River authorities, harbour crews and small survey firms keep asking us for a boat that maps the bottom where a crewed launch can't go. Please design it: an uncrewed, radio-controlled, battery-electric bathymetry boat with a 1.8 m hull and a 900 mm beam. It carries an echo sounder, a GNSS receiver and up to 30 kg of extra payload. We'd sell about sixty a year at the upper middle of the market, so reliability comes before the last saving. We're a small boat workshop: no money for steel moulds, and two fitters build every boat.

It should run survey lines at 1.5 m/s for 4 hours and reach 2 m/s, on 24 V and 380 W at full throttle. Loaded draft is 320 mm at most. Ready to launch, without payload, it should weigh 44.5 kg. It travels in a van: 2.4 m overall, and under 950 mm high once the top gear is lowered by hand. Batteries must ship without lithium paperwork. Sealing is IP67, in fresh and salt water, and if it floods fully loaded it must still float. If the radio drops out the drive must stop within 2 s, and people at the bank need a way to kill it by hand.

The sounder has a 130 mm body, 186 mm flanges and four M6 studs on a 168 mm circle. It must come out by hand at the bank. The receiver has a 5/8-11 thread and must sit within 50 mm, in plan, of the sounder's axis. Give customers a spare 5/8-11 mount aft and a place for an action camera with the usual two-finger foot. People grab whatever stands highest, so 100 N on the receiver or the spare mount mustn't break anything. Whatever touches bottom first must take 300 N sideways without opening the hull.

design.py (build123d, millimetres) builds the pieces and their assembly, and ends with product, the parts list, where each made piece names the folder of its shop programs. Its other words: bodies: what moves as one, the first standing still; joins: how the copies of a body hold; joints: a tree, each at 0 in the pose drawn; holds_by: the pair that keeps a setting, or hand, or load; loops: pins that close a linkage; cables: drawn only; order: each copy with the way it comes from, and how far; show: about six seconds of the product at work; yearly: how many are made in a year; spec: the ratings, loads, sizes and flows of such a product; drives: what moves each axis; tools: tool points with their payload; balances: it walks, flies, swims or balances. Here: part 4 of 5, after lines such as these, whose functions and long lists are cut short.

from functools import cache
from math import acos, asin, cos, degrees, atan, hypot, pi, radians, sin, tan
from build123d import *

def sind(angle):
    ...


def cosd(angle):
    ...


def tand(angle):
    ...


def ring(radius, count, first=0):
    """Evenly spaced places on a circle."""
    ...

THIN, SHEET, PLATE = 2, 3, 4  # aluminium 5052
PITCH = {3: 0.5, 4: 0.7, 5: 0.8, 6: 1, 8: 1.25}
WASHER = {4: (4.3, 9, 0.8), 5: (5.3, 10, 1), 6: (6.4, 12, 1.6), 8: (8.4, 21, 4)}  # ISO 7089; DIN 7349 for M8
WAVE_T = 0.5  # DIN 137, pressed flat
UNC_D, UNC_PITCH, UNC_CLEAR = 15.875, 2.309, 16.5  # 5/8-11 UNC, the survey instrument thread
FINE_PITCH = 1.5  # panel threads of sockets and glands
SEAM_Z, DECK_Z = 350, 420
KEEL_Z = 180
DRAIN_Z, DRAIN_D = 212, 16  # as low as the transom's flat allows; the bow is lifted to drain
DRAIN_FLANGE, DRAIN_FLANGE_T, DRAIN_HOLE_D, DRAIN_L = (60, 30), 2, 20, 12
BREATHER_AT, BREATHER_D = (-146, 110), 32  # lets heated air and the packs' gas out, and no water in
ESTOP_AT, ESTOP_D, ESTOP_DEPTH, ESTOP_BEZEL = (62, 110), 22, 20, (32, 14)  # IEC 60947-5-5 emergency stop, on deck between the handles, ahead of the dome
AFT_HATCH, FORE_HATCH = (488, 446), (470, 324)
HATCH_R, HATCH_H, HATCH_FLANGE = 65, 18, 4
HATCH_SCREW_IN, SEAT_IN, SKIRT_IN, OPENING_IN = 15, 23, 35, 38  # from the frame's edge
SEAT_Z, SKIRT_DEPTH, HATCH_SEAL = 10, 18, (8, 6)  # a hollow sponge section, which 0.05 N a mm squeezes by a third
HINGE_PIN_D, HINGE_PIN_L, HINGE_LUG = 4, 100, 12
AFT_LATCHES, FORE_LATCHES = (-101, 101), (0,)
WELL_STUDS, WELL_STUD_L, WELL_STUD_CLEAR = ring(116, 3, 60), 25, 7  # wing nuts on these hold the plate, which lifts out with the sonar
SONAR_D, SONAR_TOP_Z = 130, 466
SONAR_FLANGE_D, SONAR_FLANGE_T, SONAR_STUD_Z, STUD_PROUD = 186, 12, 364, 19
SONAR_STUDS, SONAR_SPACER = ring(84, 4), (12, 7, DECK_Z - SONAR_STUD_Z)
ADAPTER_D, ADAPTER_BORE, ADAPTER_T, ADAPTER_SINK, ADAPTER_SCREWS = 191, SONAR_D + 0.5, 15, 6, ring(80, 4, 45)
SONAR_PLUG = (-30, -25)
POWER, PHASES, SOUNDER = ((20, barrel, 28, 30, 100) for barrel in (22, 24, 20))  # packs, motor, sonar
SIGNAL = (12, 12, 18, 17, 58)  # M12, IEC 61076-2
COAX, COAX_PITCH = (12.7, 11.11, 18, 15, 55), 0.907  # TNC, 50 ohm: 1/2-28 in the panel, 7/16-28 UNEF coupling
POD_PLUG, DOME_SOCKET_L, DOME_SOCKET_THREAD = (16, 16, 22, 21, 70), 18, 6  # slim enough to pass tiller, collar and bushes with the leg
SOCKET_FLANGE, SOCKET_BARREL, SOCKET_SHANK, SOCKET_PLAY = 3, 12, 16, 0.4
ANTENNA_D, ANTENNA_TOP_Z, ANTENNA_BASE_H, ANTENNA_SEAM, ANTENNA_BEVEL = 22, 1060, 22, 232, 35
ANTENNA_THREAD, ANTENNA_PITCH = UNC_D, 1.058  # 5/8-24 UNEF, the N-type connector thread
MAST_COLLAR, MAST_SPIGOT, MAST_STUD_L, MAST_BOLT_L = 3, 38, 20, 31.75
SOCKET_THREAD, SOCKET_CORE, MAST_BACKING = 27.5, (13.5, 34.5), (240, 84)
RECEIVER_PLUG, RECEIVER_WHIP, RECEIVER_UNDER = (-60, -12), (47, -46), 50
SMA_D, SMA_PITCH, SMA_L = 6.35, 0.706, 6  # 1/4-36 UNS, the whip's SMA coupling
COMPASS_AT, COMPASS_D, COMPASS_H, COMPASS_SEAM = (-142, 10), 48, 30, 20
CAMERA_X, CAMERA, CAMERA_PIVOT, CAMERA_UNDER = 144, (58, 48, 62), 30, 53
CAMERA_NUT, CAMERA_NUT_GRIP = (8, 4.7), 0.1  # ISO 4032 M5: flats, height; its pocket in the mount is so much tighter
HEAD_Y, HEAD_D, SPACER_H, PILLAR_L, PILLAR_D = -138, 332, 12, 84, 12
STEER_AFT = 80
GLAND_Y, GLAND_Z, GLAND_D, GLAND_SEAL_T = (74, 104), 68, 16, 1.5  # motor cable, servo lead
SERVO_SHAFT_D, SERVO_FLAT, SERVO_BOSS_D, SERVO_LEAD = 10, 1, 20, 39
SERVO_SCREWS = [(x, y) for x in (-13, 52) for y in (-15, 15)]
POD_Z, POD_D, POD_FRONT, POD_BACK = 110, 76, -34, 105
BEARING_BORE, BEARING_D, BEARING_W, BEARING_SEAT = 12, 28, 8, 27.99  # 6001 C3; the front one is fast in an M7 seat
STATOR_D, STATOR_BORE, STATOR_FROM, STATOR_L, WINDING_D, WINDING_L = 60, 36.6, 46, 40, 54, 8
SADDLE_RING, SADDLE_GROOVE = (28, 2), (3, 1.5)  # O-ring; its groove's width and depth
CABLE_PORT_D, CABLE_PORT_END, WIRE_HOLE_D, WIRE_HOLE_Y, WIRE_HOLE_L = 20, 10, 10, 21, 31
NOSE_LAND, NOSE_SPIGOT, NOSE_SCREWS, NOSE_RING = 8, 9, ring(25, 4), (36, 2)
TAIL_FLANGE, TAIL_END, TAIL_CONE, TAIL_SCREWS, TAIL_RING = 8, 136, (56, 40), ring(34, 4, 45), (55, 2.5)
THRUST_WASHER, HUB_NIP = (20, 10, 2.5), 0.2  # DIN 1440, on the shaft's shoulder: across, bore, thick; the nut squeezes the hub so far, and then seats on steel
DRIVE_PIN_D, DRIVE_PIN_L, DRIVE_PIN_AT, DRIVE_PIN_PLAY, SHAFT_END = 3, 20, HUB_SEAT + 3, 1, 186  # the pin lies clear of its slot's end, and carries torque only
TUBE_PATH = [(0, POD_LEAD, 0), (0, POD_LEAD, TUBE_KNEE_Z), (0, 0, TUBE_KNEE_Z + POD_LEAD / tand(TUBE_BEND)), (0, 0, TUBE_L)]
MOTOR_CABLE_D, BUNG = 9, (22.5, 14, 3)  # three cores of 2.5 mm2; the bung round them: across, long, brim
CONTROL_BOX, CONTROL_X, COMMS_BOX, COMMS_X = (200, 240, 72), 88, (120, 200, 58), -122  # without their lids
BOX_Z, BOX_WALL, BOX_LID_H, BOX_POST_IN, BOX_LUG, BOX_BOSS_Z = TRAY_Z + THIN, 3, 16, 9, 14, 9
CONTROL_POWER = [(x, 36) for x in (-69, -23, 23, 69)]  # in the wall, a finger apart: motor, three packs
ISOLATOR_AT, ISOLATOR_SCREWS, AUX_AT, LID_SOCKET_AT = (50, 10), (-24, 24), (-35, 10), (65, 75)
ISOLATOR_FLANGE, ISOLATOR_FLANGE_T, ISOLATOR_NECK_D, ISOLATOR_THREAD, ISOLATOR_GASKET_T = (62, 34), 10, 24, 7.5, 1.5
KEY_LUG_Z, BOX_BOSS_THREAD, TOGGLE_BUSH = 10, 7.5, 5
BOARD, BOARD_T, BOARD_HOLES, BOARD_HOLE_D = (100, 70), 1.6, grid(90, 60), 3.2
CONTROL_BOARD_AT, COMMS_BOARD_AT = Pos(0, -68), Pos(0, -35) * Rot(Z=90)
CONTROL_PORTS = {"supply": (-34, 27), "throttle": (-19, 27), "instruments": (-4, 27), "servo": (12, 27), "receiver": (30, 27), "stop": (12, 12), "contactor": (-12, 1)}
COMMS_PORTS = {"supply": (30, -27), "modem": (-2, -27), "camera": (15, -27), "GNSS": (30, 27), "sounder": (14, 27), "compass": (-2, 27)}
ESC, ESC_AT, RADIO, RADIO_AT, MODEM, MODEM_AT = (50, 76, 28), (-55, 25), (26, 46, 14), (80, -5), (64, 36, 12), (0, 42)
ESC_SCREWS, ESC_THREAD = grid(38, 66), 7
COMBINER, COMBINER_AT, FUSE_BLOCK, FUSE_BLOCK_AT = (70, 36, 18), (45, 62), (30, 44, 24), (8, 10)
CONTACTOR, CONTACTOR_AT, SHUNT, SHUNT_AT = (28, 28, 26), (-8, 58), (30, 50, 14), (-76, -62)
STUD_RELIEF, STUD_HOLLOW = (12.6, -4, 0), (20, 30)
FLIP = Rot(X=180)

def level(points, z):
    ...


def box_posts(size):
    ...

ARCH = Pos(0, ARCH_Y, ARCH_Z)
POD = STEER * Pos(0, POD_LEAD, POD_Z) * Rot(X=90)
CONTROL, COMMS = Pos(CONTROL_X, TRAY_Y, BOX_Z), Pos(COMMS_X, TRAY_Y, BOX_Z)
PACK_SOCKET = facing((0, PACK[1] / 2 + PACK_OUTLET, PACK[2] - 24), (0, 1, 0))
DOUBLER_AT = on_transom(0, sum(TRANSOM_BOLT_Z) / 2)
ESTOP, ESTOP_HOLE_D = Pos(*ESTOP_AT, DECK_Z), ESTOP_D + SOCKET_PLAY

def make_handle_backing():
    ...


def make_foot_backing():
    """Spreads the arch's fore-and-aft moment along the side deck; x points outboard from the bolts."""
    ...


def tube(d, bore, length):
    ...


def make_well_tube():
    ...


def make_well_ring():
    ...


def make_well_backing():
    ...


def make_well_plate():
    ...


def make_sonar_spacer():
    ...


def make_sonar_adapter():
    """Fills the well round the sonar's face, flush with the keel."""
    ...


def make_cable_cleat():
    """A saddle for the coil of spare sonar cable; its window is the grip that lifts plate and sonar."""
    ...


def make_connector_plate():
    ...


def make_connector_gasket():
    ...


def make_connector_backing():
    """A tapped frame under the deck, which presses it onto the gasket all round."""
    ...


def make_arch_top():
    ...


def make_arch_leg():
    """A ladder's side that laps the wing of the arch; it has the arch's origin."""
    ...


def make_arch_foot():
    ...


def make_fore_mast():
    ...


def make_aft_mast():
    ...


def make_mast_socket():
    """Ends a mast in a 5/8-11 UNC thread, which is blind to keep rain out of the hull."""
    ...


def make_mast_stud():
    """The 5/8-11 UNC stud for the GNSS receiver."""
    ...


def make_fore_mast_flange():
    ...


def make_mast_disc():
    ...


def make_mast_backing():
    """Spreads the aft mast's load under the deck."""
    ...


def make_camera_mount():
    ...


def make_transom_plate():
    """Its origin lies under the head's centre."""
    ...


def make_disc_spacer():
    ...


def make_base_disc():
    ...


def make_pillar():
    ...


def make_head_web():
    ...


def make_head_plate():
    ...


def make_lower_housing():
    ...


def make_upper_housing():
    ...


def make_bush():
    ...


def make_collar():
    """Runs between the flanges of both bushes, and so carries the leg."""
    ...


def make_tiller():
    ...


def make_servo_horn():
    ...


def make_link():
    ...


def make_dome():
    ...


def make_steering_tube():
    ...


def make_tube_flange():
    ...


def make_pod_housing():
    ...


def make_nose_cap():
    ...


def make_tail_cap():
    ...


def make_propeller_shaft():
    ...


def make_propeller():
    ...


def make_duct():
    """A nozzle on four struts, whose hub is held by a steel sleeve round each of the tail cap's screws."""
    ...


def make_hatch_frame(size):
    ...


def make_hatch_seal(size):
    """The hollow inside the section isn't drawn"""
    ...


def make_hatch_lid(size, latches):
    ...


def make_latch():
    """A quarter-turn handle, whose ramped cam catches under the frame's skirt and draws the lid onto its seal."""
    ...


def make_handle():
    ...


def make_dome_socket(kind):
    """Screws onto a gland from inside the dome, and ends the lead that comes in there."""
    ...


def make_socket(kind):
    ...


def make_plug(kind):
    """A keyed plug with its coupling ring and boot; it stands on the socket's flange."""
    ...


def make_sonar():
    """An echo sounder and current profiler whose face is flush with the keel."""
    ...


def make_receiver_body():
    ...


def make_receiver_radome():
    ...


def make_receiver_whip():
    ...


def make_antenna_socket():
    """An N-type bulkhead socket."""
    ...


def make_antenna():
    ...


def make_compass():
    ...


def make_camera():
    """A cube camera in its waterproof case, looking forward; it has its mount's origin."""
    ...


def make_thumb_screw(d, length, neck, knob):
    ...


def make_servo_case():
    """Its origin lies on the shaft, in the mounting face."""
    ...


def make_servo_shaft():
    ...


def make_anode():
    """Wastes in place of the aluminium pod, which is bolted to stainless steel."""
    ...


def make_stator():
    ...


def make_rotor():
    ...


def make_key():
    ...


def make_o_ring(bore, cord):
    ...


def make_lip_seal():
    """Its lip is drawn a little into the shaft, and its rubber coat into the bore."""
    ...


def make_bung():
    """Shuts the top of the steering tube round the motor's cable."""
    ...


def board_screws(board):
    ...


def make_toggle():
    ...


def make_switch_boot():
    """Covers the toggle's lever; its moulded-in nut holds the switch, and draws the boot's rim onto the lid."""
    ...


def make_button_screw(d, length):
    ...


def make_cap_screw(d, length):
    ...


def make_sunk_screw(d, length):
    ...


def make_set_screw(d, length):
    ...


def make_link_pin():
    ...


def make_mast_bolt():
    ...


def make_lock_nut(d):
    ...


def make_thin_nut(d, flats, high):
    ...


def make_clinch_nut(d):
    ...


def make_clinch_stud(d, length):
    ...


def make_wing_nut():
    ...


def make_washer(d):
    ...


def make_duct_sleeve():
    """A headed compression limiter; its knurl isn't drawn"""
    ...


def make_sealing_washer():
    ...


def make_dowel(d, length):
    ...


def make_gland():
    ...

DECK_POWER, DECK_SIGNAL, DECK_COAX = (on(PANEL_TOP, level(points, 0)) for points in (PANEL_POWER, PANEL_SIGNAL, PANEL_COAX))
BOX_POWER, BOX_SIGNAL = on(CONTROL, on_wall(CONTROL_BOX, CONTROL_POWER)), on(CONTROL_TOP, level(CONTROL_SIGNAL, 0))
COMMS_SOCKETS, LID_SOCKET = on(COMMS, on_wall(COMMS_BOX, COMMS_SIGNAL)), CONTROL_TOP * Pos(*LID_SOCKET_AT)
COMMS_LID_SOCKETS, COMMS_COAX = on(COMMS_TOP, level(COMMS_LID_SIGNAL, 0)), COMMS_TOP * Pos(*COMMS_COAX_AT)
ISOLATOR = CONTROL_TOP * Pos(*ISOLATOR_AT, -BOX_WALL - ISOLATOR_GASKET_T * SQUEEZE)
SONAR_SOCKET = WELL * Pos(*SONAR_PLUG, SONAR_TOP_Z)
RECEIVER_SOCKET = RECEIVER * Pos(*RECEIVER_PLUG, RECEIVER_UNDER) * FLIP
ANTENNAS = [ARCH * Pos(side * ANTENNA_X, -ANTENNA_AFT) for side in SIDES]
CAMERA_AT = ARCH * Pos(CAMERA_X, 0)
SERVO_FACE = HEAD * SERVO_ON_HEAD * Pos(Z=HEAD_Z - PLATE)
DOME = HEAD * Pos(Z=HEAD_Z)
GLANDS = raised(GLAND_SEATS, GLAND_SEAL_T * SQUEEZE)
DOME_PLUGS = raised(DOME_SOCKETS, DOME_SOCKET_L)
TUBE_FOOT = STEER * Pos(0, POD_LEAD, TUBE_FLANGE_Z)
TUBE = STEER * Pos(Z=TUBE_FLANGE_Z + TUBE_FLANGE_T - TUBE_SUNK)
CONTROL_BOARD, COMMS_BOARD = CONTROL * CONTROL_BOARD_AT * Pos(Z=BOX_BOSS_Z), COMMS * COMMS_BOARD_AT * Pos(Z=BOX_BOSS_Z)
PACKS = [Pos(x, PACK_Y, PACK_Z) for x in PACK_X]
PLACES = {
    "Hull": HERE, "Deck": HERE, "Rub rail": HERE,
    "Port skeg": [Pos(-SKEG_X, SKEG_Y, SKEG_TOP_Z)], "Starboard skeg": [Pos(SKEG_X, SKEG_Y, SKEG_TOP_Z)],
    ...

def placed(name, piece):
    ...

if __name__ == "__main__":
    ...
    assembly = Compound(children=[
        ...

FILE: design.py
        *placed("Isolator screw", make_button_screw(4, 10)),  # Isolator screw
        *placed("Auxiliary switch", make_toggle()),  # Auxiliary switch
        *placed("Switch boot", make_switch_boot()),  # Switch boot
        *placed("Control power socket", make_socket(POWER)),  # Control power socket
        *placed("Comms socket", make_socket(SIGNAL)),  # Comms socket
        *placed("Power socket nut", make_thin_nut(POWER[0], 24, 5)),  # Power socket nut
        *placed("Signal socket nut", make_thin_nut(SIGNAL[0], 15, 5)),  # Signal socket nut
        *placed("Deck power nut", make_thin_nut(POWER[0], 24, 5)),  # Deck power nut
        *placed("Deck signal nut", make_thin_nut(SIGNAL[0], 15, 5)),  # Deck signal nut
        *placed("Deck signal socket", make_socket(SIGNAL)),  # Deck signal socket
        *placed("Inner power plug", make_plug(POWER)),  # Inner power plug
        *placed("Inner signal plug", make_plug(SIGNAL)),  # Inner signal plug
        *placed("Motor socket", make_socket(PHASES)),  # Motor socket
        *placed("Motor plug", make_plug(PHASES)),  # Motor plug
        *placed("Sonar socket", make_socket(SOUNDER)),  # Sonar socket
        *placed("Sonar plug", make_plug(SOUNDER)),  # Sonar plug
        *placed("Servo socket", make_socket(SIGNAL)),  # Servo socket
        *placed("Servo plug", make_plug(SIGNAL)),  # Servo plug
        *placed("Supply socket", make_socket(SIGNAL)),  # Supply socket
        *placed("Supply plug", make_plug(SIGNAL)),  # Supply plug
        *placed("Camera socket", make_socket(SIGNAL)),  # Camera socket
        *placed("Camera plug", make_plug(SIGNAL)),  # Camera plug
        *placed("Control coax socket", make_socket(COAX)),  # Control coax socket
        *placed("Control coax plug", make_plug(COAX)),  # Control coax plug
        *placed("Data coax socket", make_socket(COAX)),  # Data coax socket
        *placed("Data coax plug", make_plug(COAX)),  # Data coax plug
        *placed("Coax nut", make_thin_nut(COAX[0], 16, 3)),  # Coax nut
        *placed("Deck signal plug", make_plug(SIGNAL)),  # Deck signal plug
        *placed("Instrument plug", make_plug(SIGNAL)),  # Instrument plug
        *placed("Aft hatch frame", make_hatch_frame(AFT_HATCH)),  # Aft hatch frame
        *placed("Aft hatch seal", make_hatch_seal(AFT_HATCH)),  # Aft hatch seal
        *placed("Aft hatch lid", make_hatch_lid(AFT_HATCH, AFT_LATCHES)),  # Aft hatch lid
        *placed("Aft latch", make_latch()),  # Aft latch
        *placed("Fore hatch frame", make_hatch_frame(FORE_HATCH)),  # Fore hatch frame
        *placed("Fore hatch seal", make_hatch_seal(FORE_HATCH)),  # Fore hatch seal
        *placed("Fore hatch lid", make_hatch_lid(FORE_HATCH, FORE_LATCHES)),  # Fore hatch lid
        *placed("Fore latch", make_latch()),  # Fore latch
        *placed("Hinge pin", make_dowel(HINGE_PIN_D, HINGE_PIN_L)),  # Hinge pin
        *placed("Hatch screw", make_sunk_screw(4, 16)),  # Hatch screw
        *placed("Hatch washer", make_washer(4)),  # Hatch washer
        *placed("Hatch nut", make_lock_nut(4)),  # Hatch nut
        *placed("Handle", make_handle()),  # Handle
        *placed("Handle backing", make_handle_backing()),  # Handle backing
        *placed("Handle screw", make_cap_screw(6, 25)),  # Handle screw
        *placed("Handle nut", make_lock_nut(6)),  # Handle nut
        *placed("Connector gasket", make_connector_gasket()),  # Connector gasket
        *placed("Connector plate", make_connector_plate()),  # Connector plate
        *placed("Connector screw", make_button_screw(4, 16)),  # Connector screw
        *placed("Connector backing", make_connector_backing()),  # Connector backing
        *placed("Well tube", make_well_tube()),  # Well tube
        *placed("Well ring", make_well_ring()),  # Well ring
        *placed("Well backing", make_well_backing()),  # Well backing
        *placed("Well plate", make_well_plate()),  # Well plate
        *placed("Well stud", make_clinch_stud(6, WELL_STUD_L)),  # Well stud
        *placed("Sonar", make_sonar()),  # Sonar
        *placed("Sonar spacer", make_sonar_spacer()),  # Sonar spacer
        *placed("Sonar adapter", make_sonar_adapter()),  # Sonar adapter
        *placed("Adapter screw", make_cap_screw(5, 20)),  # Adapter screw
        *placed("Sonar nut", make_lock_nut(6)),  # Sonar nut
        *placed("Lock washer", tube(WASHER[6][1], WASHER[6][0], WAVE_T)),  # Lock washer
        *placed("Wing nut", make_wing_nut()),  # Wing nut
        *placed("Cable cleat", make_cable_cleat()),  # Cable cleat
        *placed("Cleat screw", make_cap_screw(4, 12)),  # Cleat screw
        *placed("Arch foot", make_arch_foot()),  # Arch foot
        *placed("Foot backing", make_foot_backing()),  # Foot backing
        *placed("Foot screw", make_button_screw(6, 20)),  # Foot screw
        *placed("Foot nut", make_lock_nut(6)),  # Foot nut
        *placed("Arch top", make_arch_top()),  # Arch top
        *placed("Arch leg", make_arch_leg()),  # Arch leg
        *placed("Lap screw", make_button_screw(5, 16)),  # Lap screw
        *placed("Lap nut", make_lock_nut(5)),  # Lap nut
        *placed("Leg screw", make_cap_screw(6, 16)),  # Leg screw
        *placed("Arch knob", make_thumb_screw(6, 16, 12, 28)),  # Arch knob
        *placed("Leg nut", make_lock_nut(6)),  # Leg nut
        *placed("Knob nut", make_clinch_nut(6)),  # Knob nut
        *placed("Fore mast flange", make_fore_mast_flange()),  # Fore mast flange
        *placed("Flange screw", make_button_screw(4, 16)),  # Flange screw
        *placed("Flange nut", make_lock_nut(4)),  # Flange nut
        *placed("Fore mast", make_fore_mast()),  # Fore mast
        *placed("Aft mast", make_aft_mast()),  # Aft mast
        *placed("Mast stud", make_mast_stud()),  # Mast stud
        *placed("Mast socket", make_mast_socket()),  # Mast socket
        *placed("Mast disc", make_mast_disc()),  # Mast disc
        *placed("Mast backing", make_mast_backing()),  # Mast backing
        *placed("Mast bolt", make_mast_bolt()),  # Mast bolt
        *placed("Receiver body", make_receiver_body()),  # Receiver body
        *placed("Receiver radome", make_receiver_radome()),  # Receiver radome
        *placed("Receiver whip", make_receiver_whip()),  # Receiver whip
        *placed("Antenna socket", make_antenna_socket()),  # Antenna socket
        *placed("Antenna nut", make_thin_nut(ANTENNA_THREAD, 19, 3)),  # Antenna nut
        *placed("Antenna", make_antenna()),  # Antenna
        *placed("Compass", make_compass()),  # Compass
        *placed("Compass nut", make_lock_nut(6)),  # Compass nut
        *placed("Camera mount", make_camera_mount()),  # Camera mount
        *placed("Mount screw", make_button_screw(4, 16)),  # Mount screw
        *placed("Mount nut", make_lock_nut(4)),  # Mount nut
        *placed("Camera", make_camera()),  # Camera
        *placed("Camera screw", make_thumb_screw(5, 24, 30, 20)),  # Camera screw
        *placed("Camera nut", make_thin_nut(5, *CAMERA_NUT)),  # Camera nut
        *placed("Transom plate", make_transom_plate()),  # Transom plate
        *placed("Disc spacer", make_disc_spacer()),  # Disc spacer
        *placed("Base disc", make_base_disc()),  # Base disc
        *placed("Head bolt", make_button_screw(6, 35)),  # Head bolt
        *placed("Head nut", make_lock_nut(6)),  # Head nut
        *placed("Lower housing", make_lower_housing()),  # Lower housing
        *placed("Housing bolt", make_button_screw(6, 20)),  # Housing bolt
        *placed("Housing nut", make_lock_nut(6)),  # Housing nut
        *placed("Bush", make_bush()),  # Bush
        *placed("Pillar", make_pillar()),  # Pillar
        *placed("Pillar foot screw", make_button_screw(5, 16)),  # Pillar foot screw
        *placed("Pillar top screw", make_button_screw(5, 16)),  # Pillar top screw
        *placed("Head web", make_head_web()),  # Head web
        *placed("Web foot screw", make_button_screw(5, 16)),  # Web foot screw
        *placed("Web top screw", make_button_screw(5, 16)),  # Web top screw
        *placed("Head plate", make_head_plate()),  # Head plate
        *placed("Upper housing", make_upper_housing()),  # Upper housing
        *placed("Upper housing screw", make_cap_screw(4, 10)),  # Upper housing screw
        *placed("Stop post", make_disc_spacer()),  # Stop post
        *placed("Stop bolt", make_button_screw(6, 25)),  # Stop bolt
        *placed("Stop nut", make_lock_nut(6)),  # Stop nut
        *placed("Servo case", make_servo_case()),  # Servo case

        *placed("Servo shaft", make_servo_shaft()),  # Servo shaft
        *placed("Servo screw", make_button_screw(5, 12)),  # Servo screw
        *placed("Servo horn", make_servo_horn()),  # Servo horn
        *placed("Horn screw", make_set_screw(5, 10)),  # Horn screw
        *placed("Tiller", make_tiller()),  # Tiller
        *placed("Tiller screw", make_set_screw(6, 10)),  # Tiller screw
        *placed("Pinch bolt", make_cap_screw(5, 25)),  # Pinch bolt
        *placed("Pinch nut", make_lock_nut(5)),  # Pinch nut
        *placed("Link", make_link()),  # Link
        *placed("Link washer", make_washer(6)),  # Link washer
        *placed("Link pin", make_link_pin()),  # Link pin
        *placed("Collar", make_collar()),  # Collar
        *placed("Collar screw", make_set_screw(6, 16)),  # Collar screw
        *placed("Dome", make_dome()),  # Dome
        *placed("Dome screw", make_button_screw(4, 8)),  # Dome screw
        *placed("Gland", make_gland()),  # Gland
        *placed("Gland seal", make_sealing_washer()),  # Gland seal
        *placed("Dome motor socket", make_dome_socket(POD_PLUG)),  # Dome motor socket
        *placed("Dome servo socket", make_dome_socket(SIGNAL)),  # Dome servo socket
        *placed("Pod plug", make_plug(POD_PLUG)),  # Pod plug
        *placed("Steering tube", make_steering_tube()),  # Steering tube
        *placed("Tube flange", make_tube_flange()),  # Tube flange
        *placed("Saddle O-ring", make_o_ring(*SADDLE_RING)),  # Saddle O-ring
        *placed("Tube bung", make_bung()),  # Tube bung
        *placed("Saddle screw", make_cap_screw(5, 16)),  # Saddle screw
        *placed("Pod housing", make_pod_housing()),  # Pod housing
        *placed("Anode", make_anode()),  # Anode
        *placed("Anode screw", make_cap_screw(4, 12)),  # Anode screw
        *placed("Nose cap", make_nose_cap()),  # Nose cap
        *placed("Tail cap", make_tail_cap()),  # Tail cap
        *placed("Duct", make_duct()),  # Duct
        *placed("Duct sleeve", make_duct_sleeve()),  # Duct sleeve
        *placed("Stator", make_stator()),  # Stator
        *placed("Rotor", make_rotor()),  # Rotor
        *placed("Propeller shaft", make_propeller_shaft()),  # Propeller shaft
        *placed("Propeller", make_propeller()),  # Propeller
        *placed("Nose screw", make_cap_screw(4, 16)),  # Nose screw
        *placed("Tail screw", make_cap_screw(4, 25)),  # Tail screw
        *placed("Nose O-ring", make_o_ring(*NOSE_RING)),  # Nose O-ring
        *placed("Tail O-ring", make_o_ring(*TAIL_RING)),  # Tail O-ring
        *placed("Lip seal", make_lip_seal()),  # Lip seal
        *placed("Bearing inner ring", tube(17.1, BEARING_BORE, BEARING_W)),  # Bearing inner ring
        *placed("Bearing outer ring", tube(BEARING_D, 17.7, BEARING_W)),  # Bearing outer ring
        *placed("Rotor key", make_key()),  # Rotor key
        *placed("Thrust washer", tube(*THRUST_WASHER)),  # Thrust washer
        *placed("Drive pin", make_dowel(DRIVE_PIN_D, DRIVE_PIN_L)),  # Drive pin
        *placed("Propeller washer", make_washer(8)),  # Propeller washer
        *placed("Propeller nut", make_lock_nut(8)),  # Propeller nut
    ])


# ================================================================ cables
def point(place, along=0):
    return (place * Pos(Z=along)).position


def cable(d, corners, finish="black rubber", radius=200, body=lambda p: "frame"):
    """A cable that runs from corner to corner in straights and arcs."""
    corners = [Vector(c) for c in corners]
    legs = [b - a for a, b in zip(corners, corners[1:])]
    rooms = [leg.length * (1 if k in (0, len(legs) - 1) else 0.5) for k, leg in enumerate(legs)]
    marks = [(corners[0], legs[0])]
    for k, (a, b) in enumerate(zip(legs, legs[1:])):
        cut = min(radius * tand(a.get_angle(b) / 2), rooms[k], rooms[k + 1])
        marks += [(corners[k + 1] - a.normalized() * cut, a), (corners[k + 1] + b.normalized() * cut, b)]
    marks.append((corners[-1], legs[-1]))
    marks = [m for m, after in zip(marks, marks[1:]) if (after[0] - m[0]).length > 2] + marks[-1:]
    return {"d": d, "finish": finish, "through": [[body(p), [round(v, 1) for v in p], [round(v, 3) for v in way.normalized()]] for p, way in marks]}


def plug(socket, kind, straight):
    """Two corners: a point in line with a plug, and the end of its boot."""
    return [point(socket, SOCKET_FLANGE + kind[4] + straight), point(socket, SOCKET_FLANGE + kind[4])]


def rear(socket, straight):
    """Two corners: a socket's solder side, and a point in line behind it."""
    return [point(socket, -SOCKET_SHANK), point(socket, -SOCKET_SHANK - straight)]


def port(board, at, *heights):
    """Corners at these heights over a board's connector, and the connector."""
    return [point(board * Pos(*at), z) for z in (*heights, BOARD_T)]


def local(frame, *points):
    return [(frame * Pos(*p)).position for p in points]


def over_hatch(shift):
    """The way of the drive's two cables from the arch to the dome. They lie loose, and are laid aside to port before the aft lid is opened."""
    lying = DECK_Z + HATCH_H + MOTOR_CABLE_D / 2 + 1
    way = [(-125, 700, 668), (-25, 672, 645), (48, 640, 552), (98, 618, 470), (98, 560, lying), (26, 465, lying), (-48, 362, lying), (-60, 240, lying), (-64, 120, lying), (-95, 60, 480)]
    return [(x + shift, y - shift, z) for x, y, z in way]


def pack_lead(outlet, socket, out):
    """From a pack's plug round the starboard side of cradle and well to the control box."""
    turn, side = point(outlet, POWER[4] + 35 + out), 135 + out
    return cable(8, [point(outlet, POWER[4]), turn, (side, turn.Y, turn.Z), (side, 900, 265), (side, 690, 248), *plug(socket, POWER, 50)], radius=60)


def service_loop(d, box, start, turn, low, end, finish="black rubber"):
    """A lead from a box's lid: level to its turn, then at a lower level back to its end. It lies over the fixed leads, so that it unfolds as the lid rises."""
    (_, _, high), (x, y, _) = local(box.inverse(), start[-1], end[0])
    return cable(d, [*start, *local(box, (*turn, high), (x, turn[1], low), (x, y, low)), *end], finish, 3 * d + 1)


def coil(turns):
    """Corners round the coil of spare sonar cable."""
    steps = 8 * turns + 4
    swell = [7 * sind(144 * k / 8) for k in range(steps)]
    return [(-8 + (140 + s) * cosd(45 * k) / cosd(22.5), 790 + (118 + s) * sind(45 * k) / cosd(22.5), 516 - 38 * k / steps) for k, s in enumerate(swell)]


RED, BLUE, GREY = "red plastic", "blue plastic", "grey plastic"
STUD_IN, STUD_OUT = ((ISOLATOR_AT[0] + x, ISOLATOR_AT[1] - 4) for x in (9, -9))
STUD_Z, TOGGLE_Z = ISOLATOR.position.Z - BOX_Z - 33, CONTROL_BOX[2] + BOX_LID_H - 18
ESC_FRONT, ESC_BACK = ESC_AT[1] + ESC[1] / 2, ESC_AT[1] - ESC[1] / 2
COMBINER_TOP, FUSE_IN_X, FUSE_OUT_X = BOX_WALL + COMBINER[2], FUSE_BLOCK_AT[0] + FUSE_BLOCK[0] / 2, FUSE_BLOCK_AT[0] - FUSE_BLOCK[0] / 2
CONTACTOR_FRONT, CONTACTOR_BACK, RADIO_TOP = CONTACTOR_AT[1] + CONTACTOR[1] / 2, CONTACTOR_AT[1] - CONTACTOR[1] / 2, BOX_WALL + RADIO[2]
AUX_TAGS = CONTROL * Pos(*AUX_AT, TOGGLE_Z)
WIRE_END = POD * Pos(0, WIRE_HOLE_Y, STATOR_FROM - WINDING_L)
SHEATH_END = point(TUBE_FOOT, 20)
SERVO_GLAND = SERVO_FACE * Pos(SERVO_LEAD, 0, 14)

# Supply rails
#   24 V main: three NiMH packs of 10 Ah, a 20 A fuse in each, meet in the combiner, whose ideal diodes keep one from charging another.
#     From there through the keyed isolator (100 A), which cuts everything, to the fuse block.
#   24 V drive: from the fuse block's 30 A fuse through the contactor (70 A) to the speed controller (40 A), and from that to the pod's motor:
#     14 A rated, 26 A peak, by three cores of 2.5 mm2. The motor has no brake and no encoder.
#     Braking current can't pass the ideal diodes. The shunt regulator across the controller's supply takes it (3 J a stop, 17 A at most) and holds the rail at 30 V.
#     The controller's loss of 10 to 15 W goes through heat plate and pad into the tray, over the water-cooled floor.
#   24 V auxiliary: from the fuse block's 10 A fuse by 1 mm2 through the auxiliary switch to the control board, which is fused at 7.5 A.
#     The instrument feed (1.5 A) goes to the communications board, and from there to GNSS receiver, sonar, compass and radio modem.
#   24 V run: from the control board by four cores of 0.5 mm2 through both break contacts of the emergency stop, in series, and back.
#     It feeds the contactor's coil (75 mA) and the steering servo (1 A rated, 3 A peak; its position sensor is inside it), so the button cuts both drives without the processor.
#     The boat is made live, launched and recovered with the button down. The board senses this rail, and arms again at neutral only.
#   5 V, 1 A: a converter on each board, for its controller, the control receiver and the camera; 3.3 V from it for the memory card.
# Signals
#   Port antenna, control receiver, control board, then throttle and servo pulses. The board arms at neutral only, and stops the throttle 1 s after the signal is lost.
#   GNSS receiver, sonar and compass by RS-232 to the communications board, which merges them for the memory card and the radio modem; starboard antenna.
#   The three instruments share one A-coded plug with the same pins for 24 V and RS-232. Both antenna feeds are 50 ohm coaxial from end to end.
CABLES = [
    # on deck
    cable(MOTOR_CABLE_D, [*plug(DECK_POWER[0], PHASES, 85)[::-1], *over_hatch(0), (-134, 10, 504), (-134, HEAD_Y + GLAND_Y[0], 504), point(GLANDS[0], 68), point(GLANDS[0], -8)], radius=36),
    cable(5, [*plug(DECK_SIGNAL[0], SIGNAL, 120)[::-1], *over_hatch(8), (-104, 10, 520), (-116, HEAD_Y + GLAND_Y[1], 520), point(GLANDS[1], 50), point(GLANDS[1], -8)]),
    cable(7, [point(SONAR_SOCKET, SIGNAL[4]), point(SONAR_SOCKET, SIGNAL[4] + 32), (90, 700, 535), *coil(5), (-150, 760, 490), (-150, 715, 580), *plug(DECK_POWER[1], SOUNDER, 55)], GREY),
    cable(5, [point(RECEIVER_SOCKET, SIGNAL[4]), point(RECEIVER_SOCKET, SIGNAL[4] + 35), (-52, 748, 725), (-54, 748, 655), (-150, 788, 664), (-245, 775, 560), *plug(DECK_SIGNAL[2], SIGNAL, 50)]),
    cable(5, [point(ANTENNAS[0], -28), point(ANTENNAS[0], -56), *plug(DECK_COAX[0], COAX, 83)]),
    cable(5, [point(ANTENNAS[1], -28), point(ANTENNAS[1], -68), (68, 778, 664), (8, 764, 622), (-85, 778, 655), (-160, 740, 612), *plug(DECK_COAX[1], COAX, 58)]),
    cable(4, [*local(CAMERA_AT, (0, -CAMERA[1] / 2, CAMERA_UNDER + 24), (0, -68, CAMERA_UNDER + 22)), (60, 730, 745), (56, 745, 650), (0, 772, 670), (-160, 772, 672), (-215, 765, 600), *plug(DECK_SIGNAL[1], SIGNAL, 50)]),
    cable(4, [*local(ARCH * Pos(*COMPASS_AT), (-COMPASS_D / 2, 0, 16), (-48, 0, 16)), (-215, 792, 660), (-320, 785, 535), (-320, 748, 445), (-288, 742, 445), (-288, 742, 530), *plug(DECK_SIGNAL[3], SIGNAL, 43)]),
    # under the dome, in loops that let the leg turn and the dome lift far enough to be unplugged
    cable(MOTOR_CABLE_D, [point(DOME_PLUGS[0], POD_PLUG[4]), point(DOME_PLUGS[0], POD_PLUG[4] + 60), *local(DOME, (85, -STEER_AFT, 66), (0, -STEER_AFT, 66)), *local(TUBE, *TUBE_PATH[2:0:-1]), SHEATH_END],
          radius=36, body=lambda p: "leg" if abs(p.X) < 1 else "frame"),
    *[cable(3.2, [SHEATH_END + Vector(x, up), (x, SHEATH_END.Y + up, POD_Z + WIRE_HOLE_Y - up), WIRE_END.position + Vector(x, 0, -up)], BLUE, 11, lambda p: "leg") for x, up in ring(2, 3, 90)],
    cable(5, [point(DOME_PLUGS[1], SIGNAL[4]), point(DOME_PLUGS[1], SIGNAL[4] + 65), *local(DOME, (122, 40, 62)), point(SERVO_GLAND, 52), point(SERVO_GLAND)]),
    # under the deck: power to starboard, signals to port
    cable(MOTOR_CABLE_D, [*rear(DECK_POWER[0], 42), (-185, 662, 367), (-120, 620, 360), (19, 615, 320), *plug(BOX_POWER[0], PHASES, 55)]),
    cable(5, [*rear(DECK_SIGNAL[0], 28), (-100, 632, 380), (20, 590, 376), *plug(BOX_SIGNAL[1], SIGNAL, 20)]),
    cable(5, [*rear(DECK_COAX[0], 62), (-185, 640, 348), (-20, 570, 362), *plug(LID_SOCKET, COAX, 22)]),
    cable(5, [*rear(DECK_COAX[1], 75), (-160, 600, 335), *plug(COMMS_COAX, COAX, 26)]),
    cable(4, [*rear(DECK_SIGNAL[1], 92), (-135, 610, 320), *plug(COMMS_LID_SOCKETS[1], SIGNAL, 24)]),
    cable(5, [*rear(DECK_SIGNAL[2], 120), (-180, 630, 262), *plug(COMMS_SOCKETS[0], SIGNAL, 50)]),
    cable(5, [*rear(DECK_POWER[1], 105), (-150, 625, 280), *plug(COMMS_SOCKETS[1], SIGNAL, 50)]),
    cable(4, [*rear(DECK_SIGNAL[3], 70), (-215, 690, 270), (-150, 635, 238), *plug(COMMS_SOCKETS[2], SIGNAL, 75)]),
    cable(5, [*plug(BOX_SIGNAL[0], SIGNAL, 24)[::-1], *plug(COMMS_LID_SOCKETS[0], SIGNAL, 38)]),
    cable(4, [point(ESTOP, -ESTOP_DEPTH), point(ESTOP, -ESTOP_DEPTH - 13), *plug(BOX_SIGNAL[2], SIGNAL, 28)]),
    *[pack_lead(pack * PACK_SOCKET, socket, 12 * k) for k, (pack, socket) in enumerate(zip(PACKS[::-1], BOX_POWER[1:]))],
    # in the control box
    *[cable(3, [*rear(socket, 14), *local(CONTROL, (x, COMBINER_AT[1], 38), (x, COMBINER_AT[1], COMBINER_TOP))], RED) for socket, x in zip(BOX_POWER[1:], (20, 45, 70))],
    *[cable(3, [*[p - Vector(0, 0, 6) for p in rear(socket, 14)], *local(CONTROL, (x, ESC_FRONT + 24, z), (x, ESC_FRONT, z))]) for socket, x, z in zip(BOX_POWER[1:], (-50, -44, -38), (24, 19, 14))],
    cable(3.5, local(CONTROL, (0, FUSE_BLOCK_AT[1] + 16, BOX_WALL + FUSE_BLOCK[2]), (0, FUSE_BLOCK_AT[1] + 16, 42), (0, CONTACTOR_AT[1], 42), (0, CONTACTOR_AT[1], BOX_WALL + CONTACTOR[2])), RED),
    cable(3.5, local(CONTROL, (CONTACTOR_AT[0], CONTACTOR_FRONT, 10), (CONTACTOR_AT[0], CONTACTOR_FRONT + 12, 10), (-34, CONTACTOR_FRONT + 12, 10), (-34, ESC_FRONT, 10)), RED),
    cable(2, [*local(CONTROL, (-12, CONTACTOR_BACK, 20), (-12, CONTACTOR_BACK - 10, 20), (-12, 10, 32)), *port(CONTROL_BOARD, CONTROL_PORTS["contactor"], 23)], GREY, 8),
    *[cable(3, local(CONTROL, (SHUNT_AT[0] + x, ESC_BACK, 13), (SHUNT_AT[0] + x, SHUNT_AT[1] + SHUNT[1] / 2, 13)), finish) for x, finish in ((2, RED), (10, "black rubber"))],
    cable(7, [point(BOX_POWER[0], -SOCKET_SHANK), *local(CONTROL, (CONTROL_POWER[0][0], ESC_FRONT, 28))], BLUE),
    cable(2, [*local(CONTROL, (ESC_AT[0], ESC_BACK, 18), (ESC_AT[0], ESC_BACK - 10, 18), (ESC_AT[0], ESC_BACK - 12, 36)), *port(CONTROL_BOARD, (CONTROL_PORTS["supply"][0] + 2, 27), 27)]),
    cable(2, [*local(CONTROL, (ESC_AT[0] + 18, ESC_BACK, 18), (ESC_AT[0] + 18, ESC_BACK - 10, 18), (ESC_AT[0] + 18, ESC_BACK - 12, 36)), *port(CONTROL_BOARD, CONTROL_PORTS["throttle"], 27)], GREY),
    cable(3, [*local(CONTROL, (RADIO_AT[0], RADIO_AT[1] - 14, RADIO_TOP), (RADIO_AT[0], RADIO_AT[1] - 14, 27)), *port(CONTROL_BOARD, CONTROL_PORTS["receiver"], 18)], GREY, 10),
    # from its lid: isolator in and out, auxiliary switch in and out, instrument supply, servo, emergency stop, antenna
    service_loop(3.5, CONTROL, local(CONTROL, (*STUD_IN, STUD_Z)), (STUD_IN[0] + 14, -80), 33, local(CONTROL, (STUD_IN[0], COMBINER_AT[1] - 10, COMBINER_TOP)), RED),
    service_loop(3.5, CONTROL, local(CONTROL, (*STUD_OUT, STUD_Z)), (STUD_OUT[0] + 4, -90), 38, local(CONTROL, (FUSE_IN_X - 3, FUSE_BLOCK_AT[1], BOX_WALL + FUSE_BLOCK[2])), RED),
    service_loop(2, CONTROL, local(AUX_TAGS, (4, 0, 0), (4, 0, -10)), (AUX_AT[0] + 4, 98), 45, local(CONTROL, (FUSE_OUT_X - 9, 0, 20), (FUSE_OUT_X, 0, 20)), RED),
    service_loop(2, CONTROL, local(AUX_TAGS, (-4, 0, 0), (-4, 0, -10)), (AUX_AT[0] - 8, 85), 45, port(CONTROL_BOARD, (CONTROL_PORTS["supply"][0] - 2, 27)), RED),
    service_loop(3, CONTROL, rear(BOX_SIGNAL[0], 10), (-65, -70), 44, port(CONTROL_BOARD, CONTROL_PORTS["instruments"]), RED),
    service_loop(3, CONTROL, rear(BOX_SIGNAL[1], 10), (-10, -92), 50, port(CONTROL_BOARD, CONTROL_PORTS["servo"]), GREY),
    service_loop(3, CONTROL, rear(BOX_SIGNAL[2], 10), (22, -105), 42, port(CONTROL_BOARD, CONTROL_PORTS["stop"]), GREY),
    service_loop(2, CONTROL, rear(LID_SOCKET, 10), (90, -65), 44, local(CONTROL, (RADIO_AT[0], RADIO_AT[1] + 14, RADIO_TOP))),
    # in the communications box
    *[cable(3, [*rear(socket, 14), *port(COMMS_BOARD, COMMS_PORTS[name], 23)], GREY) for socket, name in zip(COMMS_SOCKETS, ("GNSS", "sounder", "compass"))],
    cable(3, [*local(COMMS, (12, 30, BOX_WALL + MODEM[2]), (12, 30, 29), (4, -37, 29)), *port(COMMS_BOARD, COMMS_PORTS["modem"], 20)], GREY, 10),
    # from its lid: supply, camera, antenna
    service_loop(3, COMMS, rear(COMMS_LID_SOCKETS[0], 10), (48, -65), 46, port(COMMS_BOARD, COMMS_PORTS["supply"]), GREY),
    service_loop(3, COMMS, rear(COMMS_LID_SOCKETS[1], 10), (0, -75), 37, port(COMMS_BOARD, COMMS_PORTS["camera"]), GREY),
    service_loop(2, COMMS, rear(COMMS_COAX, 10), (-40, -40), 42, local(COMMS, (-22, 50, BOX_WALL + MODEM[2]))),
]


# ================================================================ the product
def every(*names):
    return [f"{name}-{k + 1}" for name in names for k in range(len(PLACES[name]))]


def made(material, finish, *names, **more):
    return {name: {"folder": name.lower().replace(" ", "_"), "material": material, "finish": finish, **more} for name in names}


def bought(what, finish, material, grams, *names, **more):
    return {name: {"bought": what, "finish": finish, "material": material, "grams": grams, **more} for name in names}


def standard(what, *names):
    return {name: {"bought": what, "material": STAINLESS, "finish": "stainless steel"} for name in names}


def thread(male, d, pitch, place, length):
    """A thread that runs down a place's z axis."""
    return {"male": male, "d": d, "pitch": pitch, "from": list(point(place)), "to": list(point(place, -length))}


def sockets(what, kind, grams, *names, material="PA6-GF30", finish="black plastic", pitches=(FINE_PITCH, 1)):
    threads = [thread(True, kind[0], pitches[0], Pos(), SOCKET_SHANK), thread(True, kind[1], pitches[1], Pos(Z=SOCKET_FLANGE + SOCKET_BARREL), SOCKET_BARREL)]
    return bought(f"sealed panel socket {what}", finish, material, grams, *names, threads=threads)


def plugs(what, kind, grams, *names, material="PA6-GF30", pitch=1):
    return bought(f"sealed cable plug {what}", BLACK, material, grams, *names, threads=[thread(False, kind[1], pitch, FLIP, SOCKET_BARREL)])


def dome_socket(what, kind, grams, name):
    threads = [thread(False, GLAND_D, FINE_PITCH, FLIP, DOME_SOCKET_THREAD), thread(True, kind[1], 1, Pos(Z=DOME_SOCKET_L + SOCKET_BARREL), SOCKET_BARREL)]
    return bought(f"sealed socket {what}, with M16 back thread", BLACK, "PA6-GF30", grams, name, threads=threads)


def box_threads(size, board):
    return [*[thread(False, 3, PITCH[3], place, BOX_BOSS_THREAD) for place in board_screws(board)], *[thread(False, 4, PITCH[4], place, 14) for place in level(box_posts(size), size[2])]]


def panel_nut(what, d, pitch, high, grams, *names, material="PA6", finish="black plastic"):
    return bought(what, finish, material, grams, *names, threads=[thread(False, d, pitch, Pos(Z=high), high)])


def put(what, way=None, travel=0, **more):
    """A step of the order; a name without a number stands for all its copies."""
    copies = [copy for name in ([what] if isinstance(what, str) else what) for copy in (every(name) if name in PLACES else [name])]
    return {"put": copies, **({"from": list(way), "travel": travel} if way else {}), **more}


def fit(name, travel, only=None):
    """Steps that put the copies of a piece in along their own z axes."""
    steps = {}
    for k, place in enumerate(PLACES[name]):
        if only is None or k + 1 in only:
            steps.setdefault(tuple(round(v, 4) + 0 for v in place.z_axis.direction), []).append(f"{name}-{k + 1}")
    return [put(copies, way, travel) for way, copies in steps.items()]


def hooked(lid, size, frame):
    """A lid goes on with its cams under the frame first."""
    return put(lid, turn={"at": list(point(frame * Pos(0, size[1] / 2 - OPENING_IN), -SKIRT_DEPTH)), "axis": [1, 0, 0], "angle": -3}, path=[[0, -13, 0], [0, 0, 60]])


def group(name, *steps):
    return {"group": name, "steps": list(steps)}


def joined(how, name, other):
    return [[copy, other, how] for copy in every(name)]


def hinge(name, on_body, moves, place, axis, **more):
    return {"name": name, "type": "hinge", "on": on_body, "moves": moves, "at": list(place.position), "axis": list(axis), **more}


UP, DOWN, AHEAD, ASTERN = (0, 0, 1), (0, 0, -1), (0, 1, 0), (0, -1, 0)
TRANSOM_OUT = tuple(DOUBLER_AT.z_axis.direction)
SHEET_ALLOY, BAR_ALLOY, STAINLESS, ACETAL, EPDM = "aluminium 5052-H32", "aluminium 6061-T6", "stainless steel 316", "acetal (POM)", "rubber EPDM"
EPS = "expanded polystyrene"  # rigid, so that a block stands on its pad and keeps its volume under water
YELLOW, WHITE, BLACK, BLACK_METAL, METAL = "#f5dc0a plastic", "#f4f4f2 plastic", "black plastic", "#1c1d20 paint", "aluminium"
MOTOR = "frameless brushless motor 60 x 40, 24 V 330 W, 1.3 N m at 2400 rpm, 2.4 N m peak"
SERVO_UNIT = "waterproof steering servo 24 V 24 W, metal gears, 6 N m, 10 N m peak, with position sensor"
GNSS = "GNSS survey receiver 24 V 5 W with SMA antenna port, 5/8-11 mount"
BEARING = "stainless sealed ball bearing 6001-2RS C3"
PACK_CODE, MOTOR_CODE, POD_CODE, SONAR_CODE = "M22, 2-pole, keyed, 30 A", "M24, 3-pole, keyed, 30 A", "M16, 3-pole, keyed, 30 A", "M20, 8-pole, keyed, 5 A"
INSTRUMENT_CODE, CAMERA_CODE, SUPPLY_CODE, SERVO_CODE = "M12, A-coded, 4 A", "M12, B-coded, 4 A", "M12, L-coded, 12 A", "M12, T-coded, 12 A"
CONTROL_COAX_CODE, DATA_COAX_CODE = "RP-TNC, coaxial, 50 ohm", "TNC, coaxial, 50 ohm"
ISOLATOR_UNIT = "sealed keyed battery isolator switch 48 V 100 A, IP67"
ESTOP_UNIT, ESTOP_CODE = "sealed emergency stop switch 22 mm, 30 V 5 A, two break contacts, latching, pull to release, IP67, with lead", "M12, C-coded, 4 A"
AFT_LID, FORE_LID = (f"hatch lid {w} x {l} with quarter-turn latches" for w, l in (AFT_HATCH, FORE_HATCH))
LID_OPEN = {"aft lid": 95, "fore lid": 105}

product = {
    "name": "Uncrewed bathymetry survey boat, 1.8 m",
    "yearly": 60,
    "pieces": {
        **made("ABS", YELLOW, "Hull", "Deck", "Dome", "Skeg doubler"),
        **made("ABS", "grey plastic", "Well tube", "Well ring", "Aft bearer", "Fore bearer"),
        **made("foam", "white plastic", "Side foam"),
        **made("foam", BLACK, "Battery pad", "Battery liner"),
        **made(EPDM, "black rubber", "Connector gasket", "Isolator gasket"),
        **made(SHEET_ALLOY, METAL, "Transom plate", "Head plate", "Transom doubler", "Handle backing", "Foot backing", "Well backing", "Well plate", "Equipment tray", "Battery cradle",
               "Port bracket", "Starboard bracket", "Port knee", "Starboard knee", "Connector backing", "Fore mast flange", "Mast disc", "Mast backing", "Link"),
        **made(SHEET_ALLOY, "#e6e9ec paint", "Base disc"),
        **made(SHEET_ALLOY, BLACK_METAL, "Arch top", "Arch leg", "Arch foot", "Connector plate", "Port skeg", "Starboard skeg"),
        **made(BAR_ALLOY, METAL, "Skeg strip", "Disc spacer", "Pillar", "Head web", "Upper housing", "Tiller", "Servo horn", "Heat plate"),
        **made(BAR_ALLOY, METAL, "Mast socket", threads=[thread(False, UNC_D, UNC_PITCH, FLIP, SOCKET_THREAD)]),
        **made(BAR_ALLOY, METAL, "Mast stud", threads=[thread(True, UNC_D, UNC_PITCH, Pos(Z=STUD_RELIEF[1]), MAST_STUD_L + STUD_RELIEF[1])]),
        **made(BAR_ALLOY, METAL, "Stop post", folder="disc_spacer"),
        **made(BAR_ALLOY, "#edc20c paint", "Fore mast", "Aft mast"),
        **made(BAR_ALLOY, "#1c1d20 anodised", "Lower housing", "Pod housing", "Tail cap"),
        **made(BAR_ALLOY, "#f0502d paint", "Collar"),
        **made(STAINLESS, "stainless steel", "Steering tube", "Tube flange", "Propeller shaft"),
        **made(ACETAL, BLACK, "Bush", "Nose cap", "Sonar spacer"),
        **made("HDPE", BLACK, "Sonar adapter"),
        **made("PA12", BLACK, "Propeller", "Duct", "Camera mount", "Cable cleat"),
        **made("FR4", "green plastic", "Control board", "Comms board"),
        **bought("rub rail profile 18 x 40, 4.7 m, cut to length", "#3a3c40 rubber", EPDM, 1620, "Rub rail"),
        **bought("transom drain socket M16 x 1.5 with two-hole flange", "stainless steel", STAINLESS, 30, "Drain socket", threads=[thread(False, DRAIN_D, FINE_PITCH, Pos(Z=DRAIN_FLANGE_T), DRAIN_L)]),
        **bought("drain plug M16 x 1.5", BLACK, "PA6", 8, "Drain plug", threads=[thread(True, DRAIN_D, FINE_PITCH, Pos(), DRAIN_L)]),
        **bought("membrane breather vent M32 x 1.5 with seal, IP68, 16 l/min at 12 mbar", BLACK, "PC", 20, "Breather", threads=[thread(True, BREATHER_D, FINE_PITCH, Pos(), 12)]),
        **bought("marine buoyancy block 300 x 150 x 150, rigid closed-cell foam, 30 kg/m3", "white plastic", EPS, 203, "Buoyancy block"),
        **bought("marine buoyancy block 200 x 150 x 100, rigid closed-cell foam, 30 kg/m3", "white plastic", EPS, 90, "Small buoyancy block"),
        **bought("bolt-on sacrificial anode 40 x 30 x 8", "zinc", "zinc", 60, "Anode"),
        **bought("hatch frame 488 x 446", WHITE, "ASA", 510, "Aft hatch frame"),
        **bought("hatch frame 470 x 324", WHITE, "ASA", 430, "Fore hatch frame"),
        **bought("hollow EPDM sponge hatch seal 8 x 6, 1.6 m", "black rubber", "foam", 26, "Aft hatch seal"),
        **bought("hollow EPDM sponge hatch seal 8 x 6, 1.3 m", "black rubber", "foam", 21, "Fore hatch seal"),
        **bought(AFT_LID, WHITE, "ASA", 1050, "Aft hatch lid"), **bought(AFT_LID, WHITE, "PA6-GF30", 65, "Aft latch"),
        **bought(FORE_LID, WHITE, "ASA", 710, "Fore hatch lid"), **bought(FORE_LID, WHITE, "PA6-GF30", 65, "Fore latch"),
        **bought("bridge handle, 132 mm centres", "#55575a plastic", "PA6-GF30", 85, "Handle"),
        **bought("NiMH battery pack 24 V 10 Ah with 20 A fuse and lifting loop", "#27408b plastic", "PVC", 3400, "Battery pack", threads=[thread(True, POWER[1], 1, PACK_SOCKET * Pos(Z=SOCKET_BARREL), SOCKET_BARREL)]),
        **bought("hook-and-loop webbing strap 50 x 800", BLACK, "fabric", 45, "Battery strap"),
        **bought("sealed enclosure 240 x 200 x 88, base", "#c9cbc8 plastic", "ABS", 375, "Control box", threads=box_threads(CONTROL_BOX, CONTROL_BOARD_AT)),
        **bought("sealed enclosure 240 x 200 x 88, lid with gasket", "#c9cbc8 plastic", "ABS", 188, "Control lid"),
        **bought("sealed enclosure 200 x 120 x 74, base", "#c9cbc8 plastic", "ABS", 220, "Comms box", threads=box_threads(COMMS_BOX, COMMS_BOARD_AT)),
        **bought("sealed enclosure 200 x 120 x 74, lid with gasket", "#c9cbc8 plastic", "ABS", 105, "Comms lid"),
        **bought("sensorless brushless speed controller 24 V 40 A, reversing, cooled through its base", METAL, BAR_ALLOY, 160, "Speed controller",
                 threads=[thread(False, 3, PITCH[3], place * FLIP, ESC_THREAD) for place in level(ESC_SCREWS, 0)]),
        **bought("self-adhesive thermal gap pad 42 x 46 x 1", GREY, "silicone", 5, "Heat pad"),
        **bought("ideal-diode combiner 24 V, three inputs of 30 A", BLACK, "PA6-GF30", 60, "Pack combiner"),
        **bought("two-way blade fuse block 32 V, with a 30 A and a 10 A fuse", BLACK, "PA6-GF30", 35, "Fuse block"),
        **bought("sealed power relay, one make contact 32 V 70 A, coil 24 V 1.8 W", BLACK, "PA6-GF30", 38, "Contactor"),
        **bought("shunt regulator 30 V with 1.5 ohm brake resistor, 20 A peak, 20 J a stop", METAL, BAR_ALLOY, 30, "Shunt regulator"),
        **bought(ESTOP_UNIT, YELLOW, "PA6-GF30", 30, "Emergency stop", threads=[thread(True, ESTOP_D, 1, Pos(), ESTOP_DEPTH)]), **bought(ESTOP_UNIT, RED, "PA6", 15, "Emergency stop button"),
        **panel_nut("panel nut M22 x 1", ESTOP_D, 1, 6, 2, "Emergency stop nut"), **sockets(ESTOP_CODE, SIGNAL, 9, "Emergency stop socket"), **plugs(ESTOP_CODE, SIGNAL, 16, "Emergency stop plug"),
        **bought("radio control receiver 2.4 GHz 5 V 0.3 W with telemetry", BLACK, "ABS", 16, "Control receiver"),
        **bought("radio modem 900 MHz 24 V 3 W", METAL, BAR_ALLOY, 45, "Radio modem"),
        **bought(ISOLATOR_UNIT, BLACK, "PA6-GF30", 90, "Isolator", threads=[thread(False, 4, PITCH[4], Pos(x, 0), ISOLATOR_THREAD) for x in ISOLATOR_SCREWS]),
        **bought(ISOLATOR_UNIT, RED, "PA6-GF30", 10, "Isolator key"),
        **bought("toggle switch 30 V 10 A, M6 x 0.75 bush", "nickel", "brass C360", 5, "Auxiliary switch", threads=[thread(True, 6, 0.75, Pos(Z=TOGGLE_BUSH), TOGGLE_BUSH + BOX_WALL)]),
        **bought("toggle sealing boot with moulded-in nut M6 x 0.75, IP67", "black rubber", "silicone", 1.5, "Switch boot", threads=[thread(False, 6, 0.75, FLIP, TOGGLE_BUSH)]),
        **sockets(PACK_CODE, POWER, 22, "Control power socket"), **plugs(PACK_CODE, POWER, 48, "Inner power plug", "Pack plug"),
        **sockets(MOTOR_CODE, PHASES, 22, "Motor socket"), **plugs(MOTOR_CODE, PHASES, 48, "Motor plug"),
        **sockets(SONAR_CODE, SOUNDER, 22, "Sonar socket"), **plugs(SONAR_CODE, SOUNDER, 48, "Sonar plug"),
        **sockets(INSTRUMENT_CODE, SIGNAL, 9, "Comms socket", "Deck signal socket"), **plugs(INSTRUMENT_CODE, SIGNAL, 16, "Inner signal plug", "Deck signal plug", "Instrument plug"),
        **sockets(CAMERA_CODE, SIGNAL, 9, "Camera socket"), **plugs(CAMERA_CODE, SIGNAL, 16, "Camera plug"),
        **sockets(SUPPLY_CODE, SIGNAL, 9, "Supply socket"), **plugs(SUPPLY_CODE, SIGNAL, 16, "Supply plug"),
        **sockets(SERVO_CODE, SIGNAL, 9, "Servo socket"), **plugs(SERVO_CODE, SIGNAL, 16, "Servo plug"), **dome_socket(SERVO_CODE, SIGNAL, 12, "Dome servo socket"),
        **dome_socket(POD_CODE, POD_PLUG, 16, "Dome motor socket"), **plugs(POD_CODE, POD_PLUG, 26, "Pod plug"),
        **sockets(CONTROL_COAX_CODE, COAX, 18, "Control coax socket", material="brass C360", finish="nickel", pitches=2 * [COAX_PITCH]),
        **sockets(DATA_COAX_CODE, COAX, 18, "Data coax socket", material="brass C360", finish="nickel", pitches=2 * [COAX_PITCH]),
        **plugs(CONTROL_COAX_CODE, COAX, 18, "Control coax plug", material="brass C360", pitch=COAX_PITCH), **plugs(DATA_COAX_CODE, COAX, 18, "Data coax plug", material="brass C360", pitch=COAX_PITCH),
        **panel_nut("panel nut 1/2-28 UNEF", COAX[0], COAX_PITCH, 3, 2, "Coax nut", material="brass C360", finish="nickel"),
        **panel_nut("panel nut M20 x 1.5", POWER[0], FINE_PITCH, 5, 2, "Power socket nut", "Deck power nut"), **panel_nut("panel nut M12 x 1.5", SIGNAL[0], FINE_PITCH, 5, 1, "Signal socket nut", "Deck signal nut"),
        **panel_nut("panel nut M32 x 1.5", BREATHER_D, FINE_PITCH, 6, 4, "Breather nut"),
        **panel_nut("panel nut 5/8-24 UNEF", ANTENNA_THREAD, ANTENNA_PITCH, 3, 3, "Antenna nut", material="brass C360", finish="nickel"),
        **bought("echo sounder and current profiler 24 V 10 W", "#b9bec4 plastic", ACETAL, 2900, "Sonar", threads=[
            *[thread(True, 6, PITCH[6], place, 30) for place in level(SONAR_STUDS, DECK_Z + PLATE + STUD_PROUD)],
            *[thread(False, 5, PITCH[5], place, SONAR_FLANGE_T) for place in level(ADAPTER_SCREWS, KEEL_Z + ADAPTER_T + SONAR_FLANGE_T)],
            thread(True, SIGNAL[1], 1, Pos(*SONAR_PLUG, SONAR_TOP_Z + SOCKET_BARREL), SOCKET_BARREL)]),

        **bought(GNSS, "#4a4c48 plastic", "PC", 850, "Receiver body", threads=[
            thread(False, UNC_D, UNC_PITCH, FLIP, MAST_STUD_L + 2), thread(True, SIGNAL[1], 1, Pos(*RECEIVER_PLUG, RECEIVER_UNDER), SOCKET_BARREL),
            thread(True, SMA_D, SMA_PITCH, Pos(*RECEIVER_WHIP, RECEIVER_UNDER), SMA_L)]),
        **bought(GNSS, WHITE, "PC", 150, "Receiver radome"), **bought("whip antenna, 235 mm, with SMA plug", BLACK, "TPU", 20, "Receiver whip", threads=[thread(False, SMA_D, SMA_PITCH, Pos(), SMA_L)]),
        **bought("N-type bulkhead socket", "nickel", "brass C360", 45, "Antenna socket", threads=[thread(True, ANTENNA_THREAD, ANTENNA_PITCH, Pos(), 14), thread(True, ANTENNA_THREAD, ANTENNA_PITCH, Pos(Z=ANTENNA_BASE_H + 10), 10)]),
        **bought("rod antenna, 350 mm, with N-type plug", BLACK, "ASA", 110, "Antenna", threads=[thread(False, ANTENNA_THREAD, ANTENNA_PITCH, FLIP, 10)]),
        **bought("magnetic compass sensor 24 V 0.5 W, RS-232", "#c4c6ca plastic", "ASA", 55, "Compass", threads=[thread(True, 6, PITCH[6], Pos(), 12)]),
        **bought("cube camera 5 V 2 W in a waterproof case", "#8d9290 plastic", "PC", 150, "Camera"),
        **bought("thumb screw M5x24 for an action camera", BLACK, STAINLESS, 12, "Camera screw", threads=[thread(True, 5, PITCH[5], Pos(), 24)]),
        **bought("star knob screw M6x16", BLACK, STAINLESS, 14, "Arch knob", threads=[thread(True, 6, PITCH[6], Pos(), 16)]),
        **bought("hexagon bolt 5/8-11 UNC x 1 1/4", "stainless steel", STAINLESS, 85, "Mast bolt", threads=[thread(True, UNC_D, UNC_PITCH, Pos(), MAST_BOLT_L)]),
        **bought(SERVO_UNIT, BLACK_METAL, BAR_ALLOY, 620, "Servo case", threads=[thread(False, 5, PITCH[5], place, 10) for place in level(SERVO_SCREWS, 0)]),
        **bought(SERVO_UNIT, "stainless steel", STAINLESS, 30, "Servo shaft"),
        **bought("shoulder screw ISO 7379 6 x 6, M5", "stainless steel", STAINLESS, 5, "Link pin", threads=[thread(True, 5, PITCH[5], Pos(), 9.5)]),
        **bought(MOTOR, "copper", "electrical steel M270-35A", 480, "Stator"), **bought(MOTOR, "blackened steel", "steel C45", 230, "Rotor"),
        **bought("parallel key DIN 6885 A 4 x 4 x 20", "stainless steel", STAINLESS, 2.4, "Rotor key"),
        **bought("rotary shaft lip seal 12 x 24 x 7", "black rubber", "rubber NBR", 4, "Lip seal"),
        **bought("sealing washer 16 x 21 x 1.5", "black rubber", EPDM, 0.2, "Gland seal", "Drain seal"),
        **bought("cable bung for a 21 mm bore and a 9 mm cable", "black rubber", EPDM, 8, "Tube bung"),
        **bought("knurled hinge pin 4 x 100", "stainless steel", STAINLESS, 10, "Hinge pin"),
        "Saddle O-ring": {"bought": "ORING 28x2", "material": "rubber NBR"}, "Nose O-ring": {"bought": "ORING 36x2", "material": "rubber NBR"}, "Tail O-ring": {"bought": "ORING 55x2.5", "material": "rubber NBR"},
        **bought(BEARING, "stainless steel", "stainless steel 420", 7, "Bearing inner ring"), **bought(BEARING, "stainless steel", "stainless steel 420", 15, "Bearing outer ring"),
        **bought("heavy washer DIN 7349 M8", "stainless steel", STAINLESS, 9, "Propeller washer"), **bought("washer DIN 1440 10 x 20 x 2.5", "stainless steel", STAINLESS, 4.7, "Thrust washer"),
        **bought("headed, knurled compression limiter for M4, 7 x 6", "stainless steel", STAINLESS, 1.7, "Duct sleeve"),
        "Gland": {"bought": "GLAND M16"},
        **standard("ISO7380 M4x8", "Dome screw", "Box screw"), **standard("CLINCH M4", "Clinch nut"), **standard("ISO7380 M4x10", "Isolator screw"),
        **standard("ISO7380 M4x16", "Flange screw", "Mount screw", "Connector screw", "Drain screw"), **standard("ISO7380 M5x12", "Servo screw"),
        **standard("ISO7380 M5x16", "Lap screw", "Pillar foot screw", "Pillar top screw", "Web foot screw", "Web top screw"), **standard("ISO7380 M5x20", "Skeg screw"),
        **standard("ISO7380 M6x20", "Foot screw", "Housing bolt"), **standard("ISO7380 M6x25", "Transom bolt", "Stop bolt"), **standard("ISO7380 M6x35", "Head bolt"),
        **standard("ISO4762 M3x8", "Control board screw", "Comms board screw"), **standard("ISO4762 M4x12", "Cleat screw", "Anode screw"), **standard("ISO4762 M4x10", "Upper housing screw"),
        **standard("ISO4762 M4x16", "Control lid screw", "Comms lid screw", "Nose screw"), **standard("ISO4762 M4x25", "Tail screw"),
        **standard("ISO4762 M5x16", "Saddle screw"), **standard("ISO4762 M5x20", "Adapter screw"), **standard("ISO4762 M5x25", "Pinch bolt"), **standard("ISO4762 M6x16", "Leg screw"), **standard("ISO4762 M6x25", "Handle screw"),
        **standard("ISO10642 M3x12", "Controller screw"), **standard("ISO10642 M4x16", "Hatch screw"), **standard("TAPPING 4.8x16", "Tray screw"),
        **standard("ISO4026 M5x10", "Horn screw"), **standard("ISO4026 M6x10", "Tiller screw"), **standard("ISO4026 M6x16", "Collar screw"),
        **standard("ISO10511 M4", "Hatch nut", "Flange nut", "Mount nut", "Drain nut"), **standard("ISO7040 M5", "Lap nut", "Pinch nut"),
        **standard("ISO7040 M6", "Transom nut", "Handle nut", "Foot nut", "Leg nut", "Sonar nut", "Compass nut", "Head nut", "Housing nut", "Stop nut"), **standard("ISO7040 M8", "Propeller nut"),
        **standard("DIN315 M6", "Wing nut"), **standard("DIN137 M6", "Lock washer"),
        **standard("ISO7089 M4", "Hatch washer"), **standard("ISO7089 M6", "Link washer"),
        **standard("ISO2338 3x20", "Drive pin"), **standard("ISO4032 M5", "Camera nut"), **standard("CLINCH M6", "Knob nut"), **standard("STUD M6x25", "Well stud"),
    },
